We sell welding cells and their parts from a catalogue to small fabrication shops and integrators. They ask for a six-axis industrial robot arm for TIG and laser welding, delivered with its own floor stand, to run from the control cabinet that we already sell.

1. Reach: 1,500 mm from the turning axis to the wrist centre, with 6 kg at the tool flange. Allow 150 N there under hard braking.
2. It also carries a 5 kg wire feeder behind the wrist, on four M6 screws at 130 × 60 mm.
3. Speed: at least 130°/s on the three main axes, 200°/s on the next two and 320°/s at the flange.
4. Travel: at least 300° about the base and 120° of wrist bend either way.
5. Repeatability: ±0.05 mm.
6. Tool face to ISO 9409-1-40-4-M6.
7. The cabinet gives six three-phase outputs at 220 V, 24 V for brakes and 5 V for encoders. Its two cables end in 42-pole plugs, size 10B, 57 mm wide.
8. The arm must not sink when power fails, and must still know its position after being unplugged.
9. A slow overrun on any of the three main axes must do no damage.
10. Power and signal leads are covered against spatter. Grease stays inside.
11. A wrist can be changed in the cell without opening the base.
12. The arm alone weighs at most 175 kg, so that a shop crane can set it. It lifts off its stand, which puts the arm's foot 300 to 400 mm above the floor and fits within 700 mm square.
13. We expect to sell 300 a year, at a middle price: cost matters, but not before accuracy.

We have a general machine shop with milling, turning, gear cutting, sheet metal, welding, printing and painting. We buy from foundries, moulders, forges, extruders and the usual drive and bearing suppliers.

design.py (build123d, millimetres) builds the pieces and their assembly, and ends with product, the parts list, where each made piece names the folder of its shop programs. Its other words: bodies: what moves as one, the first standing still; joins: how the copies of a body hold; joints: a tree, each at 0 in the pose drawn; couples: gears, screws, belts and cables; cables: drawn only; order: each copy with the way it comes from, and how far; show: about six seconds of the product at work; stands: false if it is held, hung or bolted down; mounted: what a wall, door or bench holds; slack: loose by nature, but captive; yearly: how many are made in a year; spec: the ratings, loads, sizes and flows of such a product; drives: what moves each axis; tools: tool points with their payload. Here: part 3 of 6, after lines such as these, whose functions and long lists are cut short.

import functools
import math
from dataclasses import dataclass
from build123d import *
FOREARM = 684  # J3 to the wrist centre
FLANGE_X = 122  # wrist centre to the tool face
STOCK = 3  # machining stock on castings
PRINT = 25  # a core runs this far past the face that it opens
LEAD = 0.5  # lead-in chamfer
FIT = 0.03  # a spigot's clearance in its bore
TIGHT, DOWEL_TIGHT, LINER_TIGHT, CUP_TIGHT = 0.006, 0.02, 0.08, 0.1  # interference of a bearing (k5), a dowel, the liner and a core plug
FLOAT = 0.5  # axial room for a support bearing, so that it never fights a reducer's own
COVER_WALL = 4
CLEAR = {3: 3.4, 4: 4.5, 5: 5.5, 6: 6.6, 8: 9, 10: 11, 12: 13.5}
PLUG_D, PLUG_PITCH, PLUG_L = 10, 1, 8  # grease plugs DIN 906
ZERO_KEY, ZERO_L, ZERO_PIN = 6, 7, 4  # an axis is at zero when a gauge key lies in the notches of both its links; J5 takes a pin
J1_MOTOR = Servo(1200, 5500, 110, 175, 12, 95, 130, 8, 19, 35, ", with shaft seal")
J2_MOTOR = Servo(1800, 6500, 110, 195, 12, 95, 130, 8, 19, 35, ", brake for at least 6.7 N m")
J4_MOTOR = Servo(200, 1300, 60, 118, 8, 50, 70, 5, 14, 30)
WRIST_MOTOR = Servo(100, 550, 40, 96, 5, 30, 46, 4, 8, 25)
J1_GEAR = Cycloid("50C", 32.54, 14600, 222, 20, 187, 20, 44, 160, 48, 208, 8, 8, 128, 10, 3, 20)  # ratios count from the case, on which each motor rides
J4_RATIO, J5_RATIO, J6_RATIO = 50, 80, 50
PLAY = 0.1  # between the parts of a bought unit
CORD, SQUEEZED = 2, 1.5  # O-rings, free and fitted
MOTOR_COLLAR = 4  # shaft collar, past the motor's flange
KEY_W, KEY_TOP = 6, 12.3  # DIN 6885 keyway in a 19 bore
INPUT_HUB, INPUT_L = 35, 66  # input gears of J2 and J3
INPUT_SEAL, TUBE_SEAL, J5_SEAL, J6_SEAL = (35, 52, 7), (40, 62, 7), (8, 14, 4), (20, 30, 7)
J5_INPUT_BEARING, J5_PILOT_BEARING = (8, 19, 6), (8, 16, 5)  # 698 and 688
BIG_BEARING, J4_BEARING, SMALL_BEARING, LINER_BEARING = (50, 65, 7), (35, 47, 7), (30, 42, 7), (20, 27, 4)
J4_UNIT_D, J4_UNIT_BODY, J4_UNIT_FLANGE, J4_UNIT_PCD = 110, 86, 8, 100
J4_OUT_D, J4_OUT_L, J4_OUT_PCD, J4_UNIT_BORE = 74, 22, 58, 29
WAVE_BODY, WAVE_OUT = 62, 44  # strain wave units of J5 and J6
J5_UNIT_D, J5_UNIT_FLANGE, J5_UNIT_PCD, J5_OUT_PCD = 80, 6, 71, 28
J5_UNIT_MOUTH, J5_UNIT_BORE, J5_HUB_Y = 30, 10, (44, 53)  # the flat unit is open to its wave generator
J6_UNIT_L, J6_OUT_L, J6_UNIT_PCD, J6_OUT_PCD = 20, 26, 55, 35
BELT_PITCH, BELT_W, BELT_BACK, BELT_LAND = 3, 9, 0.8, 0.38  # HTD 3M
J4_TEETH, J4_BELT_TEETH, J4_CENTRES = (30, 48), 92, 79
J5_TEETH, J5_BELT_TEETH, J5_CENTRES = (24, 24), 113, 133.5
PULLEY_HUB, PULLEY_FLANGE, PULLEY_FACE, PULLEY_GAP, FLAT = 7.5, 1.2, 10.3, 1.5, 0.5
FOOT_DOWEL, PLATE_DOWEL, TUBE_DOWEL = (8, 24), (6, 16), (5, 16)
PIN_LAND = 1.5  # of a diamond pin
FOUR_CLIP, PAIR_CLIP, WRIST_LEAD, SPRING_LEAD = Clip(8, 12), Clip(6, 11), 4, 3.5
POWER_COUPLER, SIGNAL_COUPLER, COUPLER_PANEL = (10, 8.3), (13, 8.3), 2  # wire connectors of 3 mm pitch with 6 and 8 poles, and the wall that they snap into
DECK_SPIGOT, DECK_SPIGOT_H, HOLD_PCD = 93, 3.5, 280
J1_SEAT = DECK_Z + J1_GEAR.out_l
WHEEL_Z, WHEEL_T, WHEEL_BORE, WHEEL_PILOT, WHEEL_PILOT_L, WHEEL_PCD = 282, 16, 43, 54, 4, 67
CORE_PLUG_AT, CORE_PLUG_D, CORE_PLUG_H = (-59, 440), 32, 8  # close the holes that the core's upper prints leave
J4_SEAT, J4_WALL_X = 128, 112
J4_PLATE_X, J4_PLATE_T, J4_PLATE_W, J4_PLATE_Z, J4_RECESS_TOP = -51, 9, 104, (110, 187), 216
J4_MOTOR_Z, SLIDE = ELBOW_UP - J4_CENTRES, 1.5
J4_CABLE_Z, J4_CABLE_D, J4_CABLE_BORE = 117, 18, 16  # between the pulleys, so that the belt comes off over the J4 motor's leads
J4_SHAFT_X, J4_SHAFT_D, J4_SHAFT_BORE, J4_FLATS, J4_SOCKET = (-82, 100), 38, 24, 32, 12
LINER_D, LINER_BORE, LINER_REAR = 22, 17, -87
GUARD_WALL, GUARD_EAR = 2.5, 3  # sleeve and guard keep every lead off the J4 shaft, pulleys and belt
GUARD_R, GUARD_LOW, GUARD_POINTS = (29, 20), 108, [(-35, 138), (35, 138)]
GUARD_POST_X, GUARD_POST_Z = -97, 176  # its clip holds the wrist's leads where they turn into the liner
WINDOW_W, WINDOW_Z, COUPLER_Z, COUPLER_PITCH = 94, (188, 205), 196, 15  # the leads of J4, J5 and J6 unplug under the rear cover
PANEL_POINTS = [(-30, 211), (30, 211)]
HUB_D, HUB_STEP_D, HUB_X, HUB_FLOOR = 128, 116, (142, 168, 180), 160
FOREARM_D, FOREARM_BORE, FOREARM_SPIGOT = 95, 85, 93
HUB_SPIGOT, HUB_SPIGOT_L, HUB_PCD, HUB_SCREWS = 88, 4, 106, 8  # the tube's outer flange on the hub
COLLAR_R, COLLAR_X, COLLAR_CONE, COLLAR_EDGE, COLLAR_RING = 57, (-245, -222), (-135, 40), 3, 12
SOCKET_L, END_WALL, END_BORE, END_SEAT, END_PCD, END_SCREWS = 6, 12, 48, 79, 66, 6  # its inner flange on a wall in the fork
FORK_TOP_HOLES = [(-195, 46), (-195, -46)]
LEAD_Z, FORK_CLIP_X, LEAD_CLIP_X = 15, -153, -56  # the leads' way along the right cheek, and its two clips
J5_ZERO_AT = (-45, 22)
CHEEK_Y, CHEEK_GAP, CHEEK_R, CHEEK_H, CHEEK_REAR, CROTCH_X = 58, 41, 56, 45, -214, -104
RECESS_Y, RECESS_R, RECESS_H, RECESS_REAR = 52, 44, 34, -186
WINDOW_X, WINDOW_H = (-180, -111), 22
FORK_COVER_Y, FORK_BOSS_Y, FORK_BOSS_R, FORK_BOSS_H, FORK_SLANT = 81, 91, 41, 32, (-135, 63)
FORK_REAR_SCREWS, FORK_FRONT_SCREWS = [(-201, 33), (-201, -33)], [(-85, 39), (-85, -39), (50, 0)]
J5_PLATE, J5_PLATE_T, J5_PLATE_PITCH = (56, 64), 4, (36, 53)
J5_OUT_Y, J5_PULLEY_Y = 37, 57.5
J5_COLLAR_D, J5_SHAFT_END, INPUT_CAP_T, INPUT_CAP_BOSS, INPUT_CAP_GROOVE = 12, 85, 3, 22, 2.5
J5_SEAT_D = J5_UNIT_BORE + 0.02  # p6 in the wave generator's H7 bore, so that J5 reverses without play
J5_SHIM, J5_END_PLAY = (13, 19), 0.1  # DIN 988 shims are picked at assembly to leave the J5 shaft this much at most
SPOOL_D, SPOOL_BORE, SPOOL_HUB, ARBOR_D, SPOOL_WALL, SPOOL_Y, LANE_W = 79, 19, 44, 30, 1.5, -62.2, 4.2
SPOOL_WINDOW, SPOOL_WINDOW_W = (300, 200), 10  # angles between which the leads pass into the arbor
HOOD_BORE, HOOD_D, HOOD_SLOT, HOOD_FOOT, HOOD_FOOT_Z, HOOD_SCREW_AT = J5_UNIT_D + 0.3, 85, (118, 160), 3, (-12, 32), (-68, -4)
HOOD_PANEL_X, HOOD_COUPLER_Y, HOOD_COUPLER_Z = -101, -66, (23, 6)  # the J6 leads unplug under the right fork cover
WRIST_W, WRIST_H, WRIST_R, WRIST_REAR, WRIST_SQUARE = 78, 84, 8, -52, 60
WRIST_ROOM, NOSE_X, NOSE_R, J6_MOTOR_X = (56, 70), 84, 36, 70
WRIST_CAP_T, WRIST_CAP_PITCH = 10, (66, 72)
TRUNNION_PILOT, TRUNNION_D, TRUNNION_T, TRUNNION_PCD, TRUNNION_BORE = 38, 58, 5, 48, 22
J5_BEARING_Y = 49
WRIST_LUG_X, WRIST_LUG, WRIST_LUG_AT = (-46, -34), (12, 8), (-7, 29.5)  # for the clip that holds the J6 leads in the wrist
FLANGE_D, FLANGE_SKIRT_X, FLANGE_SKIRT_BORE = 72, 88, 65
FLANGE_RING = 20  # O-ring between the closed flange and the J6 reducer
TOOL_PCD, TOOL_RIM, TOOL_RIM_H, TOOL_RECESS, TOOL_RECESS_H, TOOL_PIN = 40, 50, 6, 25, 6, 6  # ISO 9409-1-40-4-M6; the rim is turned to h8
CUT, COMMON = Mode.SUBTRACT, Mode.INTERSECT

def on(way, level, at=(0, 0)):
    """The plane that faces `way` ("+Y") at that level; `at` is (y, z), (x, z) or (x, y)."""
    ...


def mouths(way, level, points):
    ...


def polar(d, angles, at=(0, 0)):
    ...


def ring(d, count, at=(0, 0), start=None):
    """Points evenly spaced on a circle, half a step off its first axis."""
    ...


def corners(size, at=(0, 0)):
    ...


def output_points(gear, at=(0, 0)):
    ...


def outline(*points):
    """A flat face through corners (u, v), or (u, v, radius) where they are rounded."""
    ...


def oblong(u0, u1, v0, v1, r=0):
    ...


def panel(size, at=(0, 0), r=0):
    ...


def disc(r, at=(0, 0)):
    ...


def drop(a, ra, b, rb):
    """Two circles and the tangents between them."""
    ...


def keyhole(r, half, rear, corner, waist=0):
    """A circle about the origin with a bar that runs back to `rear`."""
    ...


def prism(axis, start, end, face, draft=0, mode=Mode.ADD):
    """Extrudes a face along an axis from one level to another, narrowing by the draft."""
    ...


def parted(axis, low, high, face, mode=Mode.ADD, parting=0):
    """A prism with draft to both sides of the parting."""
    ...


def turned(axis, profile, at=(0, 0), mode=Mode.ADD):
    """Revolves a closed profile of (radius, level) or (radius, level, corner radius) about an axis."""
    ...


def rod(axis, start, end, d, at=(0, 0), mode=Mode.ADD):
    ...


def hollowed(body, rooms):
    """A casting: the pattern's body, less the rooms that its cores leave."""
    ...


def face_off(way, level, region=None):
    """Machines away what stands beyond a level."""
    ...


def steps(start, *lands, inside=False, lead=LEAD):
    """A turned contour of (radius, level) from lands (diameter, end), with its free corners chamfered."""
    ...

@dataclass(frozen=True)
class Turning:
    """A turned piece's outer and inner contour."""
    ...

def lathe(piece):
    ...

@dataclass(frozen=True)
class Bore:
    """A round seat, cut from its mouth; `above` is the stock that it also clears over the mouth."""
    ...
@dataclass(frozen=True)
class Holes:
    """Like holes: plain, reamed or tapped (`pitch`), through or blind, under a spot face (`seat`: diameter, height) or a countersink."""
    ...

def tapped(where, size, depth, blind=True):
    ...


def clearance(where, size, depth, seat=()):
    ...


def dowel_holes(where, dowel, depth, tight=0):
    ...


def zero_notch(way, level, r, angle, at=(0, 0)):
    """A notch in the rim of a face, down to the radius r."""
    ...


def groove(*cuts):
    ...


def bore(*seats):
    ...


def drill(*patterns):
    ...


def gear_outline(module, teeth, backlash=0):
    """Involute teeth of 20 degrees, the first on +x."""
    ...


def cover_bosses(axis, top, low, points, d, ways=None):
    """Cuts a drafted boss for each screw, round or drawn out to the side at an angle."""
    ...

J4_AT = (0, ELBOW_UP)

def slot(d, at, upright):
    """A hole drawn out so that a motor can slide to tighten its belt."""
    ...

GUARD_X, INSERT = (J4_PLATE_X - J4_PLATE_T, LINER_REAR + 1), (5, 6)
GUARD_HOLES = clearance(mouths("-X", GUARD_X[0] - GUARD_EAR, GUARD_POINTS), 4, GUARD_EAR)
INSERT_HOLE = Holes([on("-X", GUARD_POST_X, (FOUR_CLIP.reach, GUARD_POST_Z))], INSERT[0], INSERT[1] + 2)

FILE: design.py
def guard_outline(inset=0):
    return drop(J4_AT, GUARD_R[0] - inset, (0, J4_MOTOR_Z), GUARD_R[1] - inset)


def make_j4_guard():
    """Its back covers both pulleys; its wall stops short of the motor's screws."""
    (plate, back), half = GUARD_X, FOUR_CLIP.width / 2
    with BuildPart() as guard:
        prism("X", plate, back, guard_outline())
        prism("X", plate, plate - GUARD_EAR, drop(GUARD_POINTS[0], 5, GUARD_POINTS[1], 5))
        prism("X", plate, back + GUARD_WALL, guard_outline(GUARD_WALL), mode=CUT)
        prism("X", plate, back + GUARD_WALL, oblong(-GUARD_R[0], GUARD_R[0], 0, GUARD_LOW), mode=CUT)
        prism("X", back, GUARD_POST_X, oblong(-2, FOUR_CLIP.reach + half, GUARD_POST_Z - half, GUARD_POST_Z + half, 4))
        rod("X", plate, back, LINER_BEARING[0] + 1, J4_AT, CUT)
        rod("X", plate, back, J4_CABLE_D + 1, (0, J4_CABLE_Z), CUT)
        drill(GUARD_HOLES, INSERT_HOLE)
    return guard.part


# Across the panel from right to left: J4 power, the signal and power of J6, those of J5, and J4 signal
PANEL_COUPLERS = [((POWER_COUPLER, SIGNAL_COUPLER)[k % 2], (COUPLER_PITCH * (2.5 - k), COUPLER_Z)) for k in range(6)]
PANEL_HOLES = clearance(mouths("+Z", COUPLER_PANEL, PANEL_POINTS), 4, COUPLER_PANEL)


def cut_out(coupler):
    return coupler[0] + 0.3, coupler[1] + 0.3


def plug_panel_outline():
    with BuildSketch() as sketch:
        add(oblong(-J4_PLATE_W / 2, J4_PLATE_W / 2, WINDOW_Z[0], J4_RECESS_TOP - 1, 8))
        add([panel(cut_out(size), at) for size, at in PANEL_COUPLERS], mode=CUT)
    return sketch.face()


def make_plug_panel():
    with BuildPart() as plate:
        prism("Z", 0, COUPLER_PANEL, plug_panel_outline())
        drill(PANEL_HOLES)
    return plate.part


NUT_SIDE, NUT_T = 9.4, 6
NUT_THREAD = tapped([on("+Z", NUT_T)], J4_MOTOR.screw, NUT_T, blind=False)


def nut_outline():
    """It fills a corner of the J4 motor's body and can't turn, so the belt is tightened from behind with one key."""
    return outline(*[(*at, 4.4 if max(at) < 0 else 0.5) for at in corners((NUT_SIDE, NUT_SIDE))])


def make_j4_motor_nut():
    with BuildPart() as nut:
        prism("Z", 0, NUT_T, nut_outline())
        drill(NUT_THREAD)
    return nut.part


J4_JOURNAL, J4_BEARING_X = J4_BEARING[0], (J4_PLATE_X - J4_BEARING[2], J4_PLATE_X)
LINER_BEARING_X, J4_OUT_X = J4_SHAFT_X[0] + LINER_BEARING[2], J4_SEAT + J4_OUT_L
J4_FLATS_ACROSS = J4_FLATS - 2 * FIT
J4_FLAT_X, J4_PULLEY_FLAT = J4_SHAFT_X[1] - J4_SOCKET - 1, (J4_SHAFT_X[0], J4_PLATE_X - J4_PLATE_T)


def j4_shaft_blank(grinding=0):
    rear, front = J4_SHAFT_X[0], J4_SHAFT_X[1] - FLOAT
    lands = (J4_JOURNAL - FIT, J4_BEARING_X[0]), (J4_JOURNAL + TIGHT + 2 * grinding, J4_BEARING_X[1]), (J4_SHAFT_D, J4_FLAT_X - 1), (J4_JOURNAL - FIT, front)
    nose = [((J4_JOURNAL - FIT) / 2, front - 2.5), (J4_FLATS / 2 - LEAD, front)]  # leads the flats in too
    return Turning("X", steps(rear, *lands)[:-2] + nose, steps(rear, (LINER_BEARING[1] - TIGHT, LINER_BEARING_X), (J4_SHAFT_BORE, front), inside=True))


def make_j4_shaft():
    with BuildPart() as shaft:
        lathe(j4_shaft_blank())
        for s in (1, -1):  # two flats drive the wave generator
            prism("X", J4_FLAT_X, J4_SHAFT_X[1], oblong(-20, 20, s * J4_FLATS_ACROSS / 2, s * 20), mode=CUT)
        prism("X", *J4_PULLEY_FLAT, oblong(-20, 20, J4_JOURNAL / 2 - FLAT, 20), mode=CUT)
    return shaft.part


# The liner turns with the forearm, and keeps the leads off the fast shaft round it. Its shoulders
# lie between the forearm's hub and a bearing in the shaft's end, with 1 to spare for warmth.
J4_LINER = Turning(
    "X",
    steps(LINER_REAR, (LINER_BEARING[0] - FIT, LINER_BEARING_X + 1), (LINER_D, J4_OUT_X), (LINER_BEARING[0] + LINER_TIGHT, HUB_FLOOR)),
    steps(LINER_REAR, (LINER_BORE, HUB_FLOOR), inside=True),
)


def make_j4_liner():
    with BuildPart() as liner:
        lathe(J4_LINER)
    return liner.part


# ------------------------------------------------------------------ forearm
HUB_END, TUBE_END = HUB_X[1] + HUB_SPIGOT_L, FOREARM + COLLAR_X[0] + SOCKET_L
END_X, FORK_FLOOR = TUBE_END - END_WALL, COLLAR_X[0] + SOCKET_L
HUB_DOWEL_AT, END_DOWEL_AT = polar(HUB_PCD, [270]), polar(END_PCD, [0])
FOREARM_HUB = Turning(
    "X",
    steps(HUB_X[0], (HUB_D, HUB_X[1]), (HUB_SPIGOT - FIT, HUB_END)),
    steps(HUB_X[0], (J4_UNIT_BODY + 4, J4_OUT_X - 3), (J4_OUT_D, J4_OUT_X), (LINER_BEARING[0], HUB_FLOOR), (HUB_SPIGOT - 8, HUB_END), inside=True),
)
HUB_HOLES = clearance(mouths("+X", HUB_FLOOR, ring(J4_OUT_PCD, 8)), 5, HUB_FLOOR - J4_OUT_X)
HUB_THREADS = tapped(mouths("+X", HUB_X[1], ring(HUB_PCD, HUB_SCREWS)), 5, 15)
HUB_DOWEL_HOLE = dowel_holes(mouths("+X", HUB_X[1], HUB_DOWEL_AT), TUBE_DOWEL, HUB_X[1] - HUB_X[0], DOWEL_TIGHT)
HUB_ZERO = zero_notch("-X", HUB_X[0], HUB_D / 2 - 3, 90)
TUBE_CORE = [(FOREARM_BORE / 2, HUB_END + 1), (FOREARM_BORE / 2, END_X - STOCK), (END_SEAT / 2, END_X - STOCK), (END_SEAT / 2, END_X), (END_BORE / 2, END_X)]
FOREARM_TUBE = Turning(
    "X",
    steps(HUB_X[1], (HUB_STEP_D, HUB_X[2]), (FOREARM_D, TUBE_END - SOCKET_L - 0.5), (FOREARM_SPIGOT - FIT, TUBE_END)),
    [*steps(HUB_X[1], (HUB_SPIGOT, HUB_END), inside=True)[:2], (HUB_SPIGOT / 2, HUB_END + 1), *TUBE_CORE, *steps(END_X, (END_BORE, TUBE_END), inside=True)[2:]],
)
TUBE_HOLES = clearance(mouths("+X", HUB_X[2], ring(HUB_PCD, HUB_SCREWS)), 5, HUB_X[2] - HUB_X[1])
END_HOLES = clearance(mouths("-X", END_X, ring(END_PCD, END_SCREWS)), 6, END_WALL)
TUBE_DOWEL_HOLES = dowel_holes(mouths("-X", HUB_X[1], HUB_DOWEL_AT), TUBE_DOWEL, HUB_X[2] - HUB_X[1]), dowel_holes(mouths("+X", TUBE_END, END_DOWEL_AT), TUBE_DOWEL, END_WALL)


def make_forearm_hub():
    with BuildPart() as hub:
        lathe(FOREARM_HUB)
        groove(HUB_ZERO)
        drill(HUB_HOLES, HUB_THREADS, HUB_DOWEL_HOLE)
    return hub.part


def make_forearm_tube():
    with BuildPart() as tube:
        lathe(FOREARM_TUBE)
        drill(TUBE_HOLES, END_HOLES, *TUBE_DOWEL_HOLES)
    return tube.part


J5_MOTOR_AT = (-J5_CENTRES, 0)
J5_CASE_POINTS = ring(J5_UNIT_PCD, 8)
FORK_SOCKET = Bore(on("-X", COLLAR_X[0]), FOREARM_SPIGOT, SOCKET_L)
FORK_WALL = END_WALL + 2
FORK_THREADS = tapped(mouths("-X", FORK_FLOOR, ring(END_PCD, END_SCREWS)), 6, FORK_WALL, blind=False)
FORK_DOWEL_HOLE = dowel_holes(mouths("-X", FORK_FLOOR, END_DOWEL_AT), TUBE_DOWEL, FORK_WALL, DOWEL_TIGHT)
FORK_TOP_THREADS = tapped(mouths("+Z", CHEEK_H, FORK_TOP_HOLES), 4, 6)  # for a torch hose's bracket
CHEEK_T = RECESS_Y - CHEEK_GAP
CHEEK_BORES = [Bore(on(way, s * RECESS_Y), WAVE_BODY, CHEEK_T + 1) for way, s in (("+Y", 1), ("-Y", -1))]
J5_CASE_THREADS = tapped(mouths("+Y", RECESS_Y, J5_CASE_POINTS), 3, CHEEK_T, blind=False)
BEARING_CAP_THREADS = tapped(mouths("-Y", -RECESS_Y, ring(J5_UNIT_PCD, 4)), 3, CHEEK_T, blind=False)
FORK_CLIP_AT, LEAD_CLIP_AT = (FORK_CLIP_X, LEAD_Z + FOUR_CLIP.reach), (LEAD_CLIP_X, LEAD_Z + PAIR_CLIP.reach)
FORK_CLIP_THREAD = tapped([on("-Y", -RECESS_Y, FORK_CLIP_AT)], 4, 10)
HOOD_THREADS = tapped(mouths("-Y", -RECESS_Y, [LEAD_CLIP_AT, HOOD_SCREW_AT]), 4, CHEEK_T, blind=False)
FORK_ZERO = Holes([on("+Y", RECESS_Y, J5_ZERO_AT)], ZERO_PIN, CHEEK_T, reamed=True)
J5_PLATE_THREADS = tapped(mouths("+Y", RECESS_Y, corners(J5_PLATE_PITCH, J5_MOTOR_AT)), 4, 10)
FORK_COVER_THREADS = [tapped(mouths(way, s * CHEEK_Y, FORK_REAR_SCREWS + FORK_FRONT_SCREWS), 3, 7) for way, s in (("+Y", 1), ("-Y", -1))]


def cheek_outline(inset=0):
    return keyhole(CHEEK_R - inset, CHEEK_H - inset, CHEEK_REAR + inset, 14 - inset, 30 + inset)


def cheek_recess():
    return keyhole(RECESS_R, RECESS_H, RECESS_REAR, 7, 10)


@functools.cache
def fork_body():
    side, tip = CHEEK_Y + STOCK + 0.5, CHEEK_R + 5
    with BuildPart() as cheeks:
        half = [(CHEEK_REAR + 2, side), (tip, side), (tip, CHEEK_GAP), (CROTCH_X, CHEEK_GAP, 8)]
        parted("Z", -CHEEK_R - 1, CHEEK_R + 1, outline(*half, *[(x, -y, *r) for x, y, *r in half[::-1]]))
        prism("Y", -side - 1, side + 1, cheek_outline(), mode=COMMON)
    with BuildPart() as body:
        rear, seam = COLLAR_X[0], COLLAR_X[0] + COLLAR_RING  # a bead rings the tube's end
        bead = [(COLLAR_R - 2 * COLLAR_EDGE, rear - 5), (COLLAR_R, rear + COLLAR_EDGE / 2, 2 * COLLAR_EDGE), (COLLAR_R, seam - 2), (COLLAR_R - 1.5, seam), (COLLAR_R, seam + 2)]
        turned("X", [(0, rear - 5), *bead, (COLLAR_R, COLLAR_X[1] + 8, 60), COLLAR_CONE[::-1], (0, COLLAR_CONE[0])])
        parted("Z", -COLLAR_R - 1, COLLAR_R + 1, oblong(COLLAR_X[0] - 4.5, 0, -70, 70), COMMON)
        add(cheeks.part)
    return body.part


@functools.cache
def fork_room():
    with BuildPart() as room:
        socket, floor, inner = FOREARM_SPIGOT / 2 - STOCK, FORK_FLOOR - STOCK, FORK_FLOOR + FORK_WALL
        wall = [(socket, floor), (END_BORE / 2, floor), (END_BORE / 2, inner), (socket, inner, 4)]
        turned("X", [(0, COLLAR_X[0] - PRINT), (socket, COLLAR_X[0] - PRINT), *wall, (40, inner + 30), (30, WINDOW_X[0] + 20), (0, WINDOW_X[0] + 20)])
        prism("X", WINDOW_X[0] + 4, WINDOW_X[1], panel((72, 2 * CHEEK_H - 14), r=12))
        parted("Z", -WINDOW_H, WINDOW_H, oblong(*WINDOW_X, -CHEEK_Y - PRINT, CHEEK_Y + PRINT, 4))
    return room.part


def make_wrist_fork():
    with BuildPart() as fork:
        hollowed(fork_body(), fork_room())
        face_off("-X", COLLAR_X[0])
        for way, s in (("+Y", 1), ("-Y", -1)):
            face_off(way, s * CHEEK_Y)
            prism("Y", s * RECESS_Y, s * CHEEK_Y, cheek_recess(), mode=CUT)
        bore(FORK_SOCKET, *CHEEK_BORES)
        drill(FORK_THREADS, FORK_DOWEL_HOLE, FORK_TOP_THREADS, FORK_CLIP_THREAD, HOOD_THREADS, FORK_ZERO)
        drill(J5_CASE_THREADS, BEARING_CAP_THREADS, J5_PLATE_THREADS, *FORK_COVER_THREADS)
    return fork.part


FORK_REAR_HOLES = clearance(mouths("+Y", CHEEK_Y + 4, FORK_REAR_SCREWS), 3, 4, seat=(6, 12))
FORK_FRONT_HOLES = clearance(mouths("+Y", FORK_COVER_Y - 4, FORK_FRONT_SCREWS), 3, FORK_COVER_Y - 4 - CHEEK_Y, seat=(6, 6))

def slant(inset):
    """Cuts a fork cover's rear end to its slope."""
    (x, low), top = FORK_SLANT, FORK_BOSS_Y - inset
    fall = (FORK_BOSS_Y - low) / (x - CHEEK_REAR)
    prism("Z", -60, 60, outline((x + 10, top + 10 * fall), (x - 80, top - 80 * fall), (x - 80, top + 10)), mode=CUT)


@functools.cache
def fork_cover_casting():
    wall, low = COVER_WALL, CHEEK_Y - STOCK
    with BuildPart() as room:
        prism("Y", low, FORK_COVER_Y - wall, cheek_outline(wall), 2)
        fillet(room.faces().sort_by(Axis.Y)[-1].edges(), 2)
        prism("Y", FORK_COVER_Y - wall, FORK_BOSS_Y - wall, keyhole(FORK_BOSS_R - 2, FORK_BOSS_H - 2, RECESS_REAR, 14, 10), 45)
        slant(wall)
        cover_bosses("Y", FORK_COVER_Y, low, FORK_REAR_SCREWS + FORK_FRONT_SCREWS, 9)
    with BuildPart() as cover:
        prism("Y", low, FORK_COVER_Y, cheek_outline(), 2)
        fillet(cover.faces().sort_by(Axis.Y)[-1].edges(), 2.5)
        prism("Y", FORK_COVER_Y, FORK_BOSS_Y, keyhole(FORK_BOSS_R, FORK_BOSS_H, CHEEK_REAR + 6, 14, 10), 45)
        slant(0)
    return cover.part, room.part


def make_fork_cover():
    with BuildPart() as cover:
        hollowed(*fork_cover_casting())
        face_off("-Y", CHEEK_Y)
        drill(FORK_REAR_HOLES, FORK_FRONT_HOLES)
    return cover.part


WRIST_MOTOR_POINTS = ring(WRIST_MOTOR.pcd, 4)[::2]
J5_MOTOR_THREADS = tapped(mouths("+Z", J5_PLATE_T, WRIST_MOTOR_POINTS), 4, J5_PLATE_T, blind=False)


def j5_plate_outline():
    with BuildSketch() as sketch:
        RectangleRounded(*J5_PLATE, 4)
        Circle(WRIST_MOTOR.pilot / 2 + 0.1, mode=CUT)
        add([slot(CLEAR[4], at, False) for at in corners(J5_PLATE_PITCH)], mode=CUT)
    return sketch.face()


def make_j5_motor_plate():
    with BuildPart() as plate:
        prism("Z", 0, J5_PLATE_T, j5_plate_outline())
        drill(J5_MOTOR_THREADS)
    return plate.part


BEARING_AT = J5_BEARING_Y - WRIST_W / 2  # from the trunnion's seat
TRUNNION_ENDS = -4, BEARING_AT + SMALL_BEARING[2] + 1
TRUNNION_HOLES = clearance(mouths("+Z", TRUNNION_T, ring(TRUNNION_PCD, 4)), 3, TRUNNION_T)
BEARING_CAP = Turning(
    "Z",
    steps(J5_BEARING_Y - RECESS_Y - 0.5, (WAVE_BODY - FIT, 0), (J5_UNIT_D, J5_UNIT_FLANGE)),
    steps(J5_BEARING_Y - RECESS_Y - 0.5, (SMALL_BEARING[1], J5_BEARING_Y + SMALL_BEARING[2] + FLOAT - RECESS_Y), (SMALL_BEARING[1] - 3.5, J5_UNIT_FLANGE), inside=True),
)
BEARING_CAP_HOLES = clearance(mouths("+Z", J5_UNIT_FLANGE, ring(J5_UNIT_PCD, 4)), 3, J5_UNIT_FLANGE)


def trunnion_blank(grinding=0):
    rear, front = TRUNNION_ENDS
    lands = (TRUNNION_PILOT - FIT, 0), (TRUNNION_D, TRUNNION_T), (SMALL_BEARING[0] + 3, BEARING_AT), (SMALL_BEARING[0] + TIGHT + 2 * grinding, front)
    return Turning("Z", steps(rear, *lands), steps(rear, (TRUNNION_BORE, front), inside=True))


def make_trunnion():
    with BuildPart() as trunnion:
        lathe(trunnion_blank())
        drill(TRUNNION_HOLES)
    return trunnion.part


def make_bearing_cap():
    with BuildPart() as cap:
        lathe(BEARING_CAP)
        drill(BEARING_CAP_HOLES)
    return cap.part


# The flat J5 unit has no input bearing. Its wave generator is pressed onto a shaft, between a collar and the bearing in the
# input cap; a second bearing, pressed into the wrist's wall, takes the belt's tilt. The generator's thrust reverses with
# the torque: each bearing takes it one way, and shims in the cap set the end play between the two.
INPUT_CAP_Y, J5_PILOT_Y = RECESS_Y + J5_UNIT_FLANGE, J5_OUT_Y - J5_PILOT_BEARING[2]
J5_JOURNAL, J5_JOURNALS = J5_INPUT_BEARING[0], [(J5_PILOT_Y, J5_OUT_Y), (J5_HUB_Y[1], J5_HUB_Y[1] + J5_INPUT_BEARING[2])]
J5_SEAT_END = J5_HUB_Y[1] - 0.2  # the bearing stops on the wave generator
J5_PILOT_D, J5_LAND_D = J5_JOURNAL - 0.01, J5_JOURNAL - 0.02  # a push fit (g5) in the wrist's bearing; for the seal and the pulley
INPUT_CAP_REAR, INPUT_CAP_WEB = J5_HUB_Y[1] - INPUT_CAP_Y, J5_JOURNALS[1][1] + FLOAT - INPUT_CAP_Y
INPUT_CAP_END, INPUT_CAP_RING = INPUT_CAP_WEB + 1 + J5_SEAL[2], J5_UNIT_MOUTH - 2 * SQUEEZED
INPUT_CAP_GROOVE_Z = [(INPUT_CAP_REAR + s * INPUT_CAP_GROOVE) / 2 for s in (-1, 1)]
INPUT_CAP = Turning(
    "Z",
    steps(INPUT_CAP_REAR, (J5_UNIT_MOUTH - FIT, 0), (J5_UNIT_D, INPUT_CAP_T), (INPUT_CAP_BOSS, INPUT_CAP_END)),
    steps(INPUT_CAP_REAR, (J5_INPUT_BEARING[1], INPUT_CAP_WEB), (J5_SEAL[1] - 3, INPUT_CAP_WEB + 1), (J5_SEAL[1], INPUT_CAP_END), inside=True, lead=0),
)
INPUT_CAP_HOLES = clearance(mouths("+Z", INPUT_CAP_T, J5_CASE_POINTS), 3, INPUT_CAP_T)
J5_FLATS = [(J5_UNIT_BORE, J5_HUB_Y), (J5_JOURNAL, (INPUT_CAP_Y + INPUT_CAP_END + 1, J5_SHAFT_END))]  # for the wave generator and the pulley


def make_j5_input_cap():
    with BuildPart() as cap:
        lathe(INPUT_CAP)
        turned("Z", [(r, z) for r, way in ((INPUT_CAP_RING / 2, 1), (J5_UNIT_MOUTH / 2, -1)) for z in INPUT_CAP_GROOVE_Z[::way]], mode=CUT)
        drill(INPUT_CAP_HOLES)
    return cap.part


def j5_shaft_blank(grinding=0):
    pilot, hub, tight, loose = (d + 2 * grinding for d in (J5_PILOT_D, J5_SEAT_D, J5_JOURNAL + TIGHT, J5_LAND_D))
    lands = (pilot, J5_OUT_Y), (J5_COLLAR_D, J5_HUB_Y[0]), (hub, J5_SEAT_END), (tight, J5_JOURNALS[1][1]), (loose, J5_SHAFT_END)
    return Turning("Z", steps(J5_PILOT_Y, *lands, lead=0.4), [(0, J5_PILOT_Y), (0, J5_SHAFT_END)])


def make_j5_shaft():
    with BuildPart() as shaft:
        lathe(j5_shaft_blank())
        for d, ends in J5_FLATS:
            prism("Z", *ends, shaft_flat(d), mode=CUT)
    return shaft.part


# The spool is pressed into the trunnion. Its levels count outward from the middle of the wrist.
LANES = [-SPOOL_Y + SPOOL_WALL + k * (LANE_W + SPOOL_WALL) for k in (0, 1)]
LANES_Y, LID_Y = [-level - LANE_W / 2 for level in LANES], -LANES[1] - LANE_W
SPOOL_SEAT, SPOOL_REAR, SPOOL_END = WRIST_W / 2 + TRUNNION_ENDS[1], WRIST_W / 2 + TRUNNION_ENDS[0] - 2, -LID_Y - 0.3
ARBOR_BORE, SPOOL_FLOOR = ARBOR_D - 4, -SPOOL_Y - 2
SPOOL = Turning(
    "Z",
    steps(SPOOL_REAR, (TRUNNION_BORE + LINER_TIGHT, SPOOL_SEAT), (SMALL_BEARING[0] - 2, SPOOL_FLOOR - SPOOL_WALL), (SPOOL_HUB, -SPOOL_Y), (SPOOL_D, LANES[1]), (ARBOR_D, SPOOL_END)),
    [*steps(SPOOL_REAR, (SPOOL_BORE, SPOOL_END), inside=True)[:2], (SPOOL_BORE / 2, SPOOL_SEAT + 0.5), (ARBOR_BORE / 2, SPOOL_SEAT + 0.5 + (ARBOR_BORE - SPOOL_BORE) / 2), (ARBOR_BORE / 2, SPOOL_END)],
)


def spool_window():
    with BuildSketch() as sketch:
        SlotArc(Edge.make_three_point_arc(*polar(ARBOR_D - 1, (SPOOL_WINDOW[0], sum(SPOOL_WINDOW) / 2, SPOOL_WINDOW[1]))), SPOOL_WINDOW_W)
    return sketch.face()


def make_lead_spool():
    with BuildPart() as spool:
        lathe(SPOOL)
        turned("Z", [(r, LANES[0] + z) for r, way in ((ARBOR_D / 2, 1), (SPOOL_D, -1)) for z in (0, LANE_W)[::way]], mode=CUT)
        prism("Z", SPOOL_FLOOR, SPOOL_END, spool_window(), mode=CUT)
    return spool.part


HOOD_FOOT_Y, HOOD_POST_Y = -RECESS_Y - HOOD_FOOT, sum(LANES_Y) / 2 + PAIR_CLIP.eye
HOOD_COUPLERS = list(zip((POWER_COUPLER, SIGNAL_COUPLER), [(HOOD_COUPLER_Y, z) for z in HOOD_COUPLER_Z]))
HOOD_HOLE = clearance([on("-Y", HOOD_FOOT_Y, HOOD_SCREW_AT)], 4, HOOD_FOOT)
HOOD_POST_HOLE = clearance([on("-Y", HOOD_POST_Y, LEAD_CLIP_AT)], 4, -RECESS_Y - HOOD_POST_Y)


def make_spool_hood():
    """It sits on the rim of the bearing cap; its foot carries a clip and the two J6 connectors."""
    half = PAIR_CLIP.width / 2
    with BuildPart() as hood:
        rod("Y", -RECESS_Y, LID_Y - SPOOL_WALL, HOOD_D)
        prism("Y", -RECESS_Y, LID_Y, outline((0, 0), *polar(2 * HOOD_D, HOOD_SLOT)), mode=CUT)
        prism("Y", -RECESS_Y, HOOD_FOOT_Y, outline((HOOD_PANEL_X, HOOD_FOOT_Z[0]), (0, HOOD_FOOT_Z[0]), (LEAD_CLIP_X + half, HOOD_FOOT_Z[1], 3), (HOOD_PANEL_X, HOOD_FOOT_Z[1])))
        prism("Y", HOOD_FOOT_Y, HOOD_POST_Y, oblong(LEAD_CLIP_X - half, LEAD_CLIP_X + half, LEAD_Z - 2, LEAD_CLIP_AT[1] + half, 3))
        prism("X", HOOD_PANEL_X, HOOD_PANEL_X + COUPLER_PANEL, oblong(LID_Y, HOOD_FOOT_Y, *HOOD_FOOT_Z))
        for size, at in HOOD_COUPLERS:
            prism("X", HOOD_PANEL_X, HOOD_PANEL_X + COUPLER_PANEL, panel(cut_out(size)[::-1], at), mode=CUT)
        bore(Bore(on("+Y", -RECESS_Y), HOOD_BORE, -RECESS_Y - LID_Y))
        drill(HOOD_HOLE, HOOD_POST_HOLE)
    return hood.part


# ------------------------------------------------------------------ wrist
WRIST_IN = WRIST_ROOM[0] / 2
J5_OUT_SEAT = Bore(on("+Y", WRIST_W / 2), WAVE_OUT, WRIST_W / 2 - J5_OUT_Y)
J5_PILOT_SEAT = Bore(on("+Y", J5_OUT_Y), J5_PILOT_BEARING[1] - TIGHT, J5_PILOT_BEARING[2], 0.3)
J5_PILOT_RELIEF = Bore(on("+Y", J5_PILOT_Y), J5_PILOT_BEARING[1] - 2.5, 1, 0)
WRIST_CLIP_THREAD = tapped([on("-X", WRIST_LUG_X[0], WRIST_LUG_AT)], PAIR_CLIP.screw, 7)
TRUNNION_SEAT = Bore(on("-Y", -WRIST_W / 2), TRUNNION_PILOT, WRIST_W / 2 - WRIST_IN + 1)
J5_OUT_HOLES = clearance(mouths("-Y", WRIST_IN + 1, ring(J5_OUT_PCD, 6)), 4, J5_OUT_Y - WRIST_IN - 1, seat=(8, 2))
TRUNNION_THREADS = tapped(mouths("-Y", -WRIST_W / 2, ring(TRUNNION_PCD, 4)), 3, 6.5)
NOSE_BORE = Bore(on("+X", NOSE_X), WRIST_MOTOR.pilot, NOSE_X - J6_MOTOR_X)
J6_CASE_THREADS = tapped(mouths("+X", NOSE_X, ring(J6_UNIT_PCD, 8)), 3, 6)
J6_MOTOR_THREADS = tapped(mouths("+X", NOSE_X, [(z, -y) for y, z in WRIST_MOTOR_POINTS]), 4, NOSE_X - J6_MOTOR_X, blind=False)
WRIST_CAP_THREADS = tapped(mouths("-X", WRIST_REAR, corners(WRIST_CAP_PITCH)), 3, 8)
WRIST_ZERO = Holes([on("+Y", WRIST_W / 2, J5_ZERO_AT)], ZERO_PIN, 7, blind=True, reamed=True)
NOSE_ZERO, FLANGE_ZERO = zero_notch("+X", NOSE_X, FLANGE_D / 2 - 5, 90), zero_notch("-X", FLANGE_SKIRT_X, FLANGE_D / 2 - 7, 90)


def j6_motor_seat():
    return panel((WRIST_MOTOR.frame + 4, WRIST_MOTOR.frame + 4), r=5.5)


@functools.cache
def wrist_body():
    side = WRIST_W / 2 + STOCK
    with BuildPart() as body:
        parted("Y", -side, side, oblong(WRIST_REAR - 4, NOSE_X + 4, -WRIST_H / 2 - 0.5, WRIST_H / 2 + 0.5))
        prism("X", WRIST_REAR - 5, NOSE_X + 5, panel((2 * side + 1, WRIST_H + 2), r=WRIST_R + STOCK), mode=COMMON)
        turned("X", [(0, WRIST_REAR - 5), (60, WRIST_REAR - 5), (60, WRIST_SQUARE - 6), (WRIST_H / 2 - 1, WRIST_SQUARE + 2), (NOSE_R, NOSE_X + 5), (0, NOSE_X + 5)], mode=COMMON)
    return body.part


@functools.cache
def wrist_room():
    with BuildPart() as room:
        prism("X", WRIST_REAR - PRINT, J6_MOTOR_X - STOCK, panel(WRIST_ROOM, r=12))
        turned("X", [(0, WRIST_REAR - PRINT), (50, WRIST_REAR - PRINT), (50, WRIST_SQUARE - 12), (32, WRIST_SQUARE + 4), (31, J6_MOTOR_X), (0, J6_MOTOR_X)], mode=COMMON)
        rod("X", J6_MOTOR_X - STOCK, NOSE_X + PRINT, WRIST_MOTOR.pilot - 2 * STOCK)
        (y, z), (width, height) = WRIST_LUG_AT, WRIST_LUG
        prism("X", *WRIST_LUG_X, oblong(y - width / 2, y + width / 2, z - height / 2, WRIST_H / 2, 3), mode=CUT)
    return room.part


def make_wrist_body():
    with BuildPart() as wrist:
        hollowed(wrist_body(), wrist_room())
        for way, level in (("+Y", WRIST_W / 2), ("-Y", -WRIST_W / 2), ("+X", NOSE_X), ("-X", WRIST_REAR)):
            face_off(way, level)
        prism("X", J6_MOTOR_X - STOCK - 1, J6_MOTOR_X, j6_motor_seat(), mode=CUT)
        bore(J5_OUT_SEAT, J5_PILOT_SEAT, J5_PILOT_RELIEF, TRUNNION_SEAT, NOSE_BORE)
        groove(NOSE_ZERO)
        drill(J5_OUT_HOLES, WRIST_ZERO, TRUNNION_THREADS, J6_CASE_THREADS, J6_MOTOR_THREADS, WRIST_CAP_THREADS, WRIST_CLIP_THREAD)
    return wrist.part


WRIST_CAP_HOLES = clearance(mouths("+Z", WRIST_CAP_T - 4, corners(WRIST_CAP_PITCH)), 3, WRIST_CAP_T - 4, seat=(6, 4))
WRIST_CAP_HOLLOW, WRIST_CAP_EDGE = 6, 1.5


def make_wrist_cap():
    with BuildPart() as cap:
        prism("Z", 0, WRIST_CAP_T, panel((WRIST_W, WRIST_H), r=WRIST_R))
        chamfer(cap.faces().sort_by(Axis.Z)[-1].edges(), WRIST_CAP_EDGE)
        prism("Z", 0, WRIST_CAP_HOLLOW, panel(WRIST_ROOM, r=12), mode=CUT)
        drill(WRIST_CAP_HOLES)
    return cap.part


J6_OUT_X = NOSE_X + J6_OUT_L
FLANGE_HOLLOW = [*steps(FLANGE_SKIRT_X, (FLANGE_SKIRT_BORE, J6_OUT_X - 2), (WAVE_OUT, J6_OUT_X), inside=True)[:-2], (WAVE_OUT / 2, J6_OUT_X)]
TOOL_FLANGE = Turning("X", steps(FLANGE_SKIRT_X, (FLANGE_D, FLANGE_X - TOOL_RIM_H), (TOOL_RIM, FLANGE_X)), [*FLANGE_HOLLOW, (0, J6_OUT_X), (0, FLANGE_X)])
FLANGE_RING_SEAT = Bore(on("-X", J6_OUT_X), FLANGE_RING + 2 * CORD, SQUEEZED, 0)
TOOL_SEAT = Bore(on("+X", FLANGE_X), TOOL_RECESS, TOOL_RECESS_H)
FLANGE_HOLES = clearance(mouths("+X", FLANGE_X - 4, ring(J6_OUT_PCD, 8)), 3, FLANGE_X - 4 - J6_OUT_X, seat=(6, 4))
TOOL_THREADS = tapped(mouths("+X", FLANGE_X, ring(TOOL_PCD, 4)), 6, FLANGE_X - J6_OUT_X + 2, blind=False)
TOOL_PIN_HOLE = Holes(mouths("+X", FLANGE_X, polar(TOOL_PCD, [90])), TOOL_PIN, FLANGE_X - J6_OUT_X + 2, reamed=True)


def make_tool_flange():
    with BuildPart() as flange:
        lathe(TOOL_FLANGE)
        bore(FLANGE_RING_SEAT, TOOL_SEAT)
        groove(FLANGE_ZERO)
        drill(FLANGE_HOLES, TOOL_THREADS, TOOL_PIN_HOLE)
    return flange.part


# ------------------------------------------------------------------ bought: screws, seals and bearings
KEYS = {3: 2.5, 4: 3, 5: 4, 6: 5, 8: 6, 10: 8, 12: 10}
HEADS = {3: 5.5, 4: 7, 5: 8.5, 6: 10, 8: 13, 10: 16, 12: 18}


def hexagon(flats):
    return outline(*ring(flats / math.cos(math.radians(30)), 6))


@functools.cache
def make_screw(standard, size, length):
    r, tip = size / 2, min(0.12 * size, 0.6)
    if standard == "ISO4762":
        top, key, head = size, KEYS[size], [(r, 0), (HEADS[size] / 2, 0), (HEADS[size] / 2, 0.9 * size), (HEADS[size] / 2 - 0.08 * size, size)]
    else:
        top, key, head = 0, KEYS[size - 1], [(r, -0.62 * size), (1.12 * size, 0)]
    with BuildPart() as screw:
        turned("Z", [(0, -length), (r - tip, -length), (r, tip - length), *head, (0, top)])
        prism("Z", top, top - 0.45 * size, hexagon(key), mode=CUT)
    return screw.part


def make_grease_plug(d):
    with BuildPart() as plug:
        turned("Z", [(0, -PLUG_L), *steps(-PLUG_L, (d, 0)), (0, 0)])
        prism("Z", 0, -4, hexagon(d / 2), mode=CUT)
    return plug.part


def make_locating_pin(size, diamond=False):
    """One half is pressed in, the other is a sliding fit. A diamond head bears along x only, so its distance
    from the round pin or spigot may be out by 0.065 (5 across) to 0.09 (8 across)."""
    d, length = size
    with BuildPart() as pin:
        turned("Z", [(0, 0), *steps(0, (d, length / 2), (d - FIT, length)), (0, length)])
        for s in (1, -1) * diamond:
            prism("Z", length / 2, length, outline((-d / 2, s * PIN_LAND / 2), (0, s * 0.4 * d), (d / 2, s * PIN_LAND / 2), (d / 2, s * d), (-d / 2, s * d)), mode=CUT)
    return pin.part


def make_core_plug():
    """A cup, with its closed end on z = 0."""
    r, wall = (CORE_PLUG_D + CUP_TIGHT) / 2, 1.5
    with BuildPart() as cup:
        turned("Z", [(0, 0), (r, 0, 1), (r, -CORE_PLUG_H), (r - wall, -CORE_PLUG_H), (r - wall, -wall), (0, -wall)])
    return cup.part


WASHERS = {4: (4.3, 9, 0.8), 5: (5.3, 10, 1), 10: (10.5, 20, 2), 12: (13, 24, 2.5)}  # ISO 7089, hardened, under the heads that bear on a slot or on the arm's aluminium


def make_washer(size):
    hole, d, thickness = WASHERS[size]
    with BuildPart() as washer:
        rod("Z", 0, thickness, d)
        rod("Z", 0, thickness, hole, mode=CUT)
    return washer.part


J5_SHIM_T = FLOAT - J5_END_PLAY


def make_j5_shim():
    with BuildPart() as shim:
        rod("Z", 0, J5_SHIM_T, J5_SHIM[1] - PLAY)
        rod("Z", 0, J5_SHIM_T, J5_SHIM[0], mode=CUT)
    return shim.part


MOTOR_RING, CARRIER_RING = J1_MOTOR.pilot - 2 * CORD - 1, DECK_SPIGOT - 2 * CORD - 1  # these two lie in the corner of a pilot's bore


def make_o_ring(inside):
    with BuildPart() as seal:
        Torus((inside + CORD) / 2, CORD / 2)
    return seal.part


def o_ring_bore(gear):
    return gear.body_d - 2 * SQUEEZED


def make_shaft_seal(size):
    """The air side lies on z = 0."""
    r, h, w = size[0] / 2, (size[1] - size[0]) / 2, size[2]
    casing = [(0.93, 0), (1, 0.1), (1, 0.9), (0.93, 1), (0.76, 1), (0.72, 0.95), (0.72, 0.28)]
    lip = [(0.3, 0.28), (0.25, 0.42), (0.3, 0.56), (0.3, 0.76), (0.36, 0.8), (0.36, 0.88), (0.3, 0.95), (0.23, 0.95), (0, 0.72), (0.2, 0.28), (0.22, 0)]
    with BuildPart() as seal:
        turned("Z", [(r + a * h, b * w) for a, b in casing] + [(r + a * w, b * w) for a, b in lip])
    return seal.part


def ball_track(size):
    """A bearing's ball circle and ball."""
    return (size[0] + size[1]) / 2, (size[1] - size[0]) / 4


@functools.cache
def make_bearing_ring(size, outer):
    (pitch, ball), width = ball_track(size), size[2]
    inside, outside = (pitch + 0.6 * ball, size[1]) if outer else (size[0], pitch - 0.6 * ball)
    with BuildPart() as race:
        lathe(Turning("Z", steps(0, (outside, width)), steps(0, (inside, width), inside=True)))
        with Locations((0, 0, width / 2)):
            Torus(pitch / 2, 0.51 * ball, mode=CUT)
    return race.part


@functools.cache
def make_bearing_balls(size):
    (pitch, ball), middle = ball_track(size), size[2] / 2
    with BuildPart() as balls:
        turned("Z", [(pitch / 2 + u, middle + 0.2 * ball + v) for u, v in corners((0.35 * ball, 0.8 * ball))])
        with Locations((0, 0, middle)), PolarLocations(pitch / 2, 2 * round(pitch / ball)):
            Sphere(ball / 2)
    return balls.part


# ------------------------------------------------------------------ bought: servo motors, with the flange on z = 0 and the shaft along +z
PILOT_H, END_THREAD = 2.5, 16


def motor_levels(motor):
    """Where the brake and the encoder begin."""
    return -round(0.58 * motor.length), -round(0.8 * motor.length)


def motor_section(motor):
    """The square body, with its corners relieved for the screws."""
    relief = motor.frame / 2 - ring(motor.pcd, 4)[0][0] + HEADS[motor.screw] / 2 + 0.7
    with BuildSketch() as sketch:
        Rectangle(motor.frame, motor.frame)
        add([panel((2 * relief, 2 * relief), at, HEADS[motor.screw] / 2) for at in corners([motor.frame] * 2)], mode=CUT)
    return sketch.face()


def motor_plugs(motor):
    """The faces at which the power and the encoder lead go in."""
    if motor is WRIST_MOTOR:
        return mouths("-Z", -motor.length - 8, [(7, 7), (7, -7)])
    return mouths("+Z", motor_levels(motor)[1] + motor.frame / 5, [(0.6 * motor.frame, s * motor.frame / 5) for s in (1, -1)])


def motor_holes(motor):
    points = ring(motor.pcd, 4)[:: 2 if motor is WRIST_MOTOR else 1]
    return clearance(mouths("-Z", -motor.flange, points), motor.screw, motor.flange)


def rotor_lands(motor):
    """The rotor in its case, from the encoder to the flange."""
    brake, encoder = motor_levels(motor)
    journal = motor.shaft + 5
    return [(motor.shaft, brake - 6), (journal, brake + 4), (round(0.48 * motor.frame), -motor.flange - 6), (journal, MOTOR_COLLAR if motor.shaft > 14 else PILOT_H)], encoder - 4


def motor_bore(motor):
    lands, rear = rotor_lands(motor)
    points, start = [(0, rear - 1)], rear - 1
    for k, (d, end) in enumerate(lands):
        end += (-PLAY, -PLAY, PLAY, 1)[k]
        points += [(d / 2 + PLAY / 2, start), (d / 2 + PLAY / 2, end)]
        start = end
    turned("Z", [*points, (0, start)], mode=CUT)


@functools.cache
def make_motor_stator(motor):
    with BuildPart() as stator:
        prism("Z", 0, -motor.flange, panel((motor.frame, motor.frame), r=motor.frame / 16))
        prism("Z", -motor.flange, motor_levels(motor)[0], motor_section(motor))
        turned("Z", [(0, 0), (motor.pilot / 2 - FIT / 2, 0), *steps(0, (motor.pilot - FIT, PILOT_H))[2:], (0, PILOT_H)])
        motor_bore(motor)
        drill(motor_holes(motor))
    return stator.part


@functools.cache
def make_motor_brake(motor):
    brake, encoder = motor_levels(motor)
    with BuildPart() as housing:
        prism("Z", brake, encoder, motor_section(motor))
        if motor is not WRIST_MOTOR:
            size = motor.frame / 5
            for plug in motor_plugs(motor):
                prism("Z", encoder, encoder + size, panel((size + 2, size), (plug.origin.X - 1, plug.origin.Y), 2))
        motor_bore(motor)
    return housing.part


@functools.cache
def make_motor_encoder(motor):
    encoder, r = motor_levels(motor)[1], min(0.45 * motor.frame, 35)
    with BuildPart() as cap:
        turned("Z", [(0, encoder), (r, encoder), (r, -motor.length, 3), (0, -motor.length)])
        if motor is WRIST_MOTOR:
            for plug in motor_plugs(motor):
                prism("Z", -motor.length, -motor.length - 8, panel((10, 10), (plug.origin.X, plug.origin.Y), 1.5))
        motor_bore(motor)
    return cap.part


def end_screw(motor):
    return tapped([on("+Z", motor.shaft_l)], *((5, END_THREAD) if motor.shaft > 8 else (3, 9)))


def shaft_flat(d, play=0):
    return oblong(d / 2 - FLAT + play, d, -d, d)


@functools.cache
def make_motor_rotor(motor):
    lands, rear = rotor_lands(motor)
    with BuildPart() as rotor:
        turned("Z", [(0, rear), *steps(rear, *lands, (motor.shaft - 0.02, motor.shaft_l)), (0, motor.shaft_l)])
        if motor.shaft > 14:  # parallel key DIN 6885
            prism("Z", MOTOR_COLLAR + 3, motor.shaft_l - 3, oblong(0, KEY_TOP - 0.3, (FIT - KEY_W) / 2, (KEY_W - FIT) / 2))
        else:
            prism("Z", PILOT_H + 3, motor.shaft_l, shaft_flat(motor.shaft), mode=CUT)
        drill(end_screw(motor))
    return rotor.part


# ------------------------------------------------------------------ bought: reducers, with the case's seat on z = 0 and the output toward +z
SLEEVE_D, SLEEVE_END = 78, 30  # the input sleeve of the hollow reducer
INPUT_SHANK, INPUT_TEETH, INPUT_MODULE, INPUT_SEAT = 40, 12, 1.5, 8


def captive(d, start, end, play=0):
    third = (end - start) / 3
    r = d / 2 + play / 2
    return [(r, start), (r, start + third - play), (r + 1.5, start + third - play), (r + 1.5, end - third + play), (r, end - third + play), (r, end)]


def case_holes(gear):
    return clearance(mouths("+Z", gear.flange_t, ring(gear.pcd, gear.count)), gear.screw, gear.flange_t)


def output_threads(gear):
    return tapped(mouths("+Z", gear.out_l, output_points(gear)), gear.out_screw, gear.out_screw + 8)


def input_bore(gear):
    return SLEEVE_D + PLAY if gear is J1_GEAR else INPUT_HUB + 2


def make_cycloid_case(gear):
    r, rear, root = (gear.body_d - FIT) / 2, -gear.spigot_l, o_ring_bore(gear) / 2
    spigot = [(r - LEAD, rear), (r, rear + LEAD), (r, rear / 2 - 0.7 * CORD), (root, rear / 2 - 0.7 * CORD), (root, rear / 2 + 0.7 * CORD), (r, rear / 2 + 0.7 * CORD), (r, 0)]
    front = min(r, (gear.pcd - HEADS[gear.screw] - 1) / 2)
    flange = [(gear.flange_d / 2, 0), (gear.flange_d / 2, gear.flange_t), (front, gear.flange_t), (front, gear.case_l)]
    with BuildPart() as case:
        lathe(Turning("Z", spigot + flange, [(input_bore(gear) / 2, rear), (input_bore(gear) / 2, rear + 3), *captive(gear.out_d - FIT, rear + 3, gear.case_l, PLAY)]))
        drill(case_holes(gear))
    return case.part


def make_cycloid_output(gear):
    rear, r, way = 3.5 - gear.spigot_l, (gear.out_d - FIT) / 2, input_bore(gear) / 2
    if gear is J1_GEAR:
        recess = gear.out_l - DECK_SPIGOT_H - SQUEEZED
        inside = [(way, rear), (way, SLEEVE_END + PLAY), (24, SLEEVE_END + PLAY), (24, recess), (DECK_SPIGOT / 2, recess), (DECK_SPIGOT / 2, gear.out_l)]
    else:
        inside = [(way, rear), (way, gear.flange_t + 6), (13, gear.flange_t + 6), (13, gear.out_l)]
    with BuildPart() as output:
        lathe(Turning("Z", [*captive(2 * r, rear - 0.5, gear.case_l)[1:-1], (r, gear.out_l - LEAD), (r - LEAD, gear.out_l)], [(r, rear), *inside]))
        drill(output_threads(gear))
    return output.part


SLEEVE_TOP = J1_SEAT - WHEEL_Z
SLEEVE_THREADS = tapped(mouths("-Z", SLEEVE_TOP, ring(WHEEL_PCD, 6)), 5, 12)


def make_j1_input_sleeve():
    with BuildPart() as sleeve:
        lathe(Turning("Z", steps(SLEEVE_TOP - 3.5, (WHEEL_PILOT - FIT, SLEEVE_TOP), (SLEEVE_D, SLEEVE_END)), steps(SLEEVE_TOP - 3.5, (WHEEL_BORE, SLEEVE_END), inside=True)))
        drill(SLEEVE_THREADS)
    return sleeve.part


INPUT_END = MOTOR_COLLAR + INPUT_L
INPUT_HOLE = clearance([on("+Z", INPUT_END - INPUT_SEAT)], 5, INPUT_L, seat=(9.5, INPUT_SEAT))

@functools.cache
def make_input_gear():
    """As it sits on the motor's shaft."""
    hub = MOTOR_COLLAR + INPUT_SHANK
    with BuildPart() as gear:
        turned("Z", [(0, MOTOR_COLLAR), *steps(MOTOR_COLLAR, (INPUT_HUB, hub)), (0, hub)])
        prism("Z", hub, INPUT_END, gear_outline(INPUT_MODULE, INPUT_TEETH))
        bore(Bore(on("-Z", MOTOR_COLLAR), J2_MOTOR.shaft, J2_MOTOR.shaft_l - MOTOR_COLLAR + 1))
        prism("Z", MOTOR_COLLAR, J2_MOTOR.shaft_l, oblong(0, KEY_TOP, -KEY_W / 2, KEY_W / 2), mode=CUT)
        drill(INPUT_HOLE)
    return gear.part


@dataclass(frozen=True)
class Wave:
    """A strain wave unit: the contours of its three parts, and their holes."""

    name: str
    grams: int
    case: Turning
    output: Turning
    generator: Turning
    case_holes: Holes
    output_threads: Holes


def wave_unit(name, grams, outside, out_d, out_l, out_bore, way, generator, holes, threads, mouth=0):
    rear, front, mouth = outside[0][1], outside[-1][1], mouth or way + PLAY
    case = Turning("Z", outside, [(mouth / 2, rear), (mouth / 2, rear + 5), *captive(out_d - FIT, rear + 5, front, PLAY)])
    nose, r = generator.outside[-1][1] + PLAY, (out_d - FIT) / 2
    rim = [(r, rear + 5.5), *captive(2 * r, rear + 5, front)[1:-1], (r, out_l - LEAD), (r - LEAD, out_l)]
    output = Turning("Z", rim, [(way / 2 + PLAY / 2, rear + 5.5), (way / 2 + PLAY / 2, nose), (out_bore / 2, nose), (out_bore / 2, out_l)])
    return Wave(name, grams, case, output, generator, holes, threads)


J4_HUB = J4_SHAFT_X[1] - J4_SOCKET - J4_SEAT
J4_UNIT = wave_unit(  # sized by its output bearing, which allows about 260 N m of tilt; forearm and payload ask 200 when braking
    f"hollow strain wave reducer, size 25, {J4_RATIO}:1, crossed roller output, sealed on both sides", 2100,
    steps(-25.5, (J4_UNIT_BODY - FIT, 0), (J4_UNIT_D, J4_UNIT_FLANGE), (J4_UNIT_BODY, J4_OUT_L - 4)), J4_OUT_D, J4_OUT_L, J4_UNIT_BORE, 40,
    Turning("Z", steps(J4_HUB, (45, -25.6), (40, 12)), steps(J4_HUB, (J4_UNIT_BORE, 12), inside=True)),
    clearance(mouths("+Z", J4_UNIT_FLANGE, ring(J4_UNIT_PCD, 12)), 4, J4_UNIT_FLANGE), tapped(mouths("+Z", J4_OUT_L, ring(J4_OUT_PCD, 8)), 5, 12),
)
J5_OUT_L, J5_HUB = RECESS_Y - J5_OUT_Y, [RECESS_Y - y for y in J5_HUB_Y[::-1]]
J5_UNIT = wave_unit(
    f"flat strain wave reducer, size 17, {J5_RATIO}:1, crossed roller output, open input, wave generator bored {J5_UNIT_BORE} with a flat", 450,
    steps(-J5_UNIT_FLANGE, (J5_UNIT_D, 0), (WAVE_BODY - FIT, CHEEK_T)), WAVE_OUT, J5_OUT_L, J5_COLLAR_D + 1, 16,
    Turning("Z", steps(J5_HUB[0], (J5_COLLAR_D, J5_HUB[0] + 1), (16, J5_HUB[1])), [(0, z) for z in J5_HUB]),
    clearance(mouths("-Z", -J5_UNIT_FLANGE, J5_CASE_POINTS), 3, J5_UNIT_FLANGE), tapped(mouths("+Z", J5_OUT_L, ring(J5_OUT_PCD, 6)), 4, 10), J5_UNIT_MOUTH,
)
J6_HUB, J6_SHAFT_END = J6_MOTOR_X + PILOT_H + 3 - NOSE_X, J6_MOTOR_X + WRIST_MOTOR.shaft_l - NOSE_X
J6_UNIT = wave_unit(
    f"strain wave reducer, size 17, {J6_RATIO}:1, crossed roller output", 500,
    steps(-3, (WRIST_MOTOR.pilot - FIT, 0), (WAVE_BODY, J6_UNIT_L)), WAVE_OUT, J6_OUT_L, 12, J6_SEAL[0],
    Turning("Z", steps(J6_HUB, (J6_SEAL[0], J6_SHAFT_END + 3)), [(1.7, J6_HUB), (1.7, J6_SHAFT_END + 3)]),
    clearance(mouths("+Z", J6_UNIT_L, ring(J6_UNIT_PCD, 8)), 3, J6_UNIT_L), tapped(mouths("+Z", J6_OUT_L, ring(J6_OUT_PCD, 8)), 3, 10),
)


def make_wave_case(unit):
    with BuildPart() as case:
        lathe(unit.case)
        drill(unit.case_holes)
    return case.part


def make_wave_output(unit):
    with BuildPart() as output:
        lathe(unit.output)
        drill(unit.output_threads)
    return output.part


def make_wave_generator(unit):
    with BuildPart() as generator:
        lathe(unit.generator)
        if unit is J4_UNIT:  # takes the two flats of the hollow shaft
            prism("Z", J4_HUB, J4_HUB + J4_SOCKET, (disc(J4_JOURNAL / 2) & panel((J4_JOURNAL + 2, J4_FLATS))).face(), mode=CUT)
            bore(Bore(on("-Z", J4_HUB), J4_FLATS - 1, 3, 2.5))
        if unit is J5_UNIT:
            prism("Z", *J5_HUB, (disc(J5_UNIT_BORE / 2) - shaft_flat(J5_UNIT_BORE, FIT)).face(), mode=CUT)
        if unit is J6_UNIT:  # takes the motor's shaft with its flat
            prism("Z", J6_HUB, J6_SHAFT_END, (disc(WRIST_MOTOR.shaft / 2) - shaft_flat(WRIST_MOTOR.shaft, FIT)).face(), mode=CUT)
    return generator.part


# ------------------------------------------------------------------ bought: belts and pulleys
PULLEY_L = PULLEY_HUB + 2 * PULLEY_FLANGE + PULLEY_FACE
BELT_TOOTH = [(0.35, 1.15), (0.65, 0.94), (0.88, 0.55), (1, 0)]  # half a tooth: along the belt, and below its land
SET_SCREW = 4


@dataclass(frozen=True)
class Pulley:
    teeth: int
    bore: float
    hub: float
    flanged: bool = True  # only at the motors, so that a belt slides onto its reducer's pulley

    @property
    def r(self):
        return self.teeth * BELT_PITCH / (2 * math.pi)

    @property
    def set_screws(self):
        return [Plane((self.hub / 2 * x, self.hub / 2 * y, PULLEY_HUB / 2), z_dir=(x, y, 0)) for x, y in ((0, 1), (-1, 0))]


J4_PULLEYS = Pulley(J4_TEETH[0], J4_MOTOR.shaft, 24), Pulley(J4_TEETH[1], J4_JOURNAL, 45, False)
J5_PULLEYS = Pulley(J5_TEETH[0], WRIST_MOTOR.shaft, 16), Pulley(J5_TEETH[1], J5_JOURNAL, 16, False)
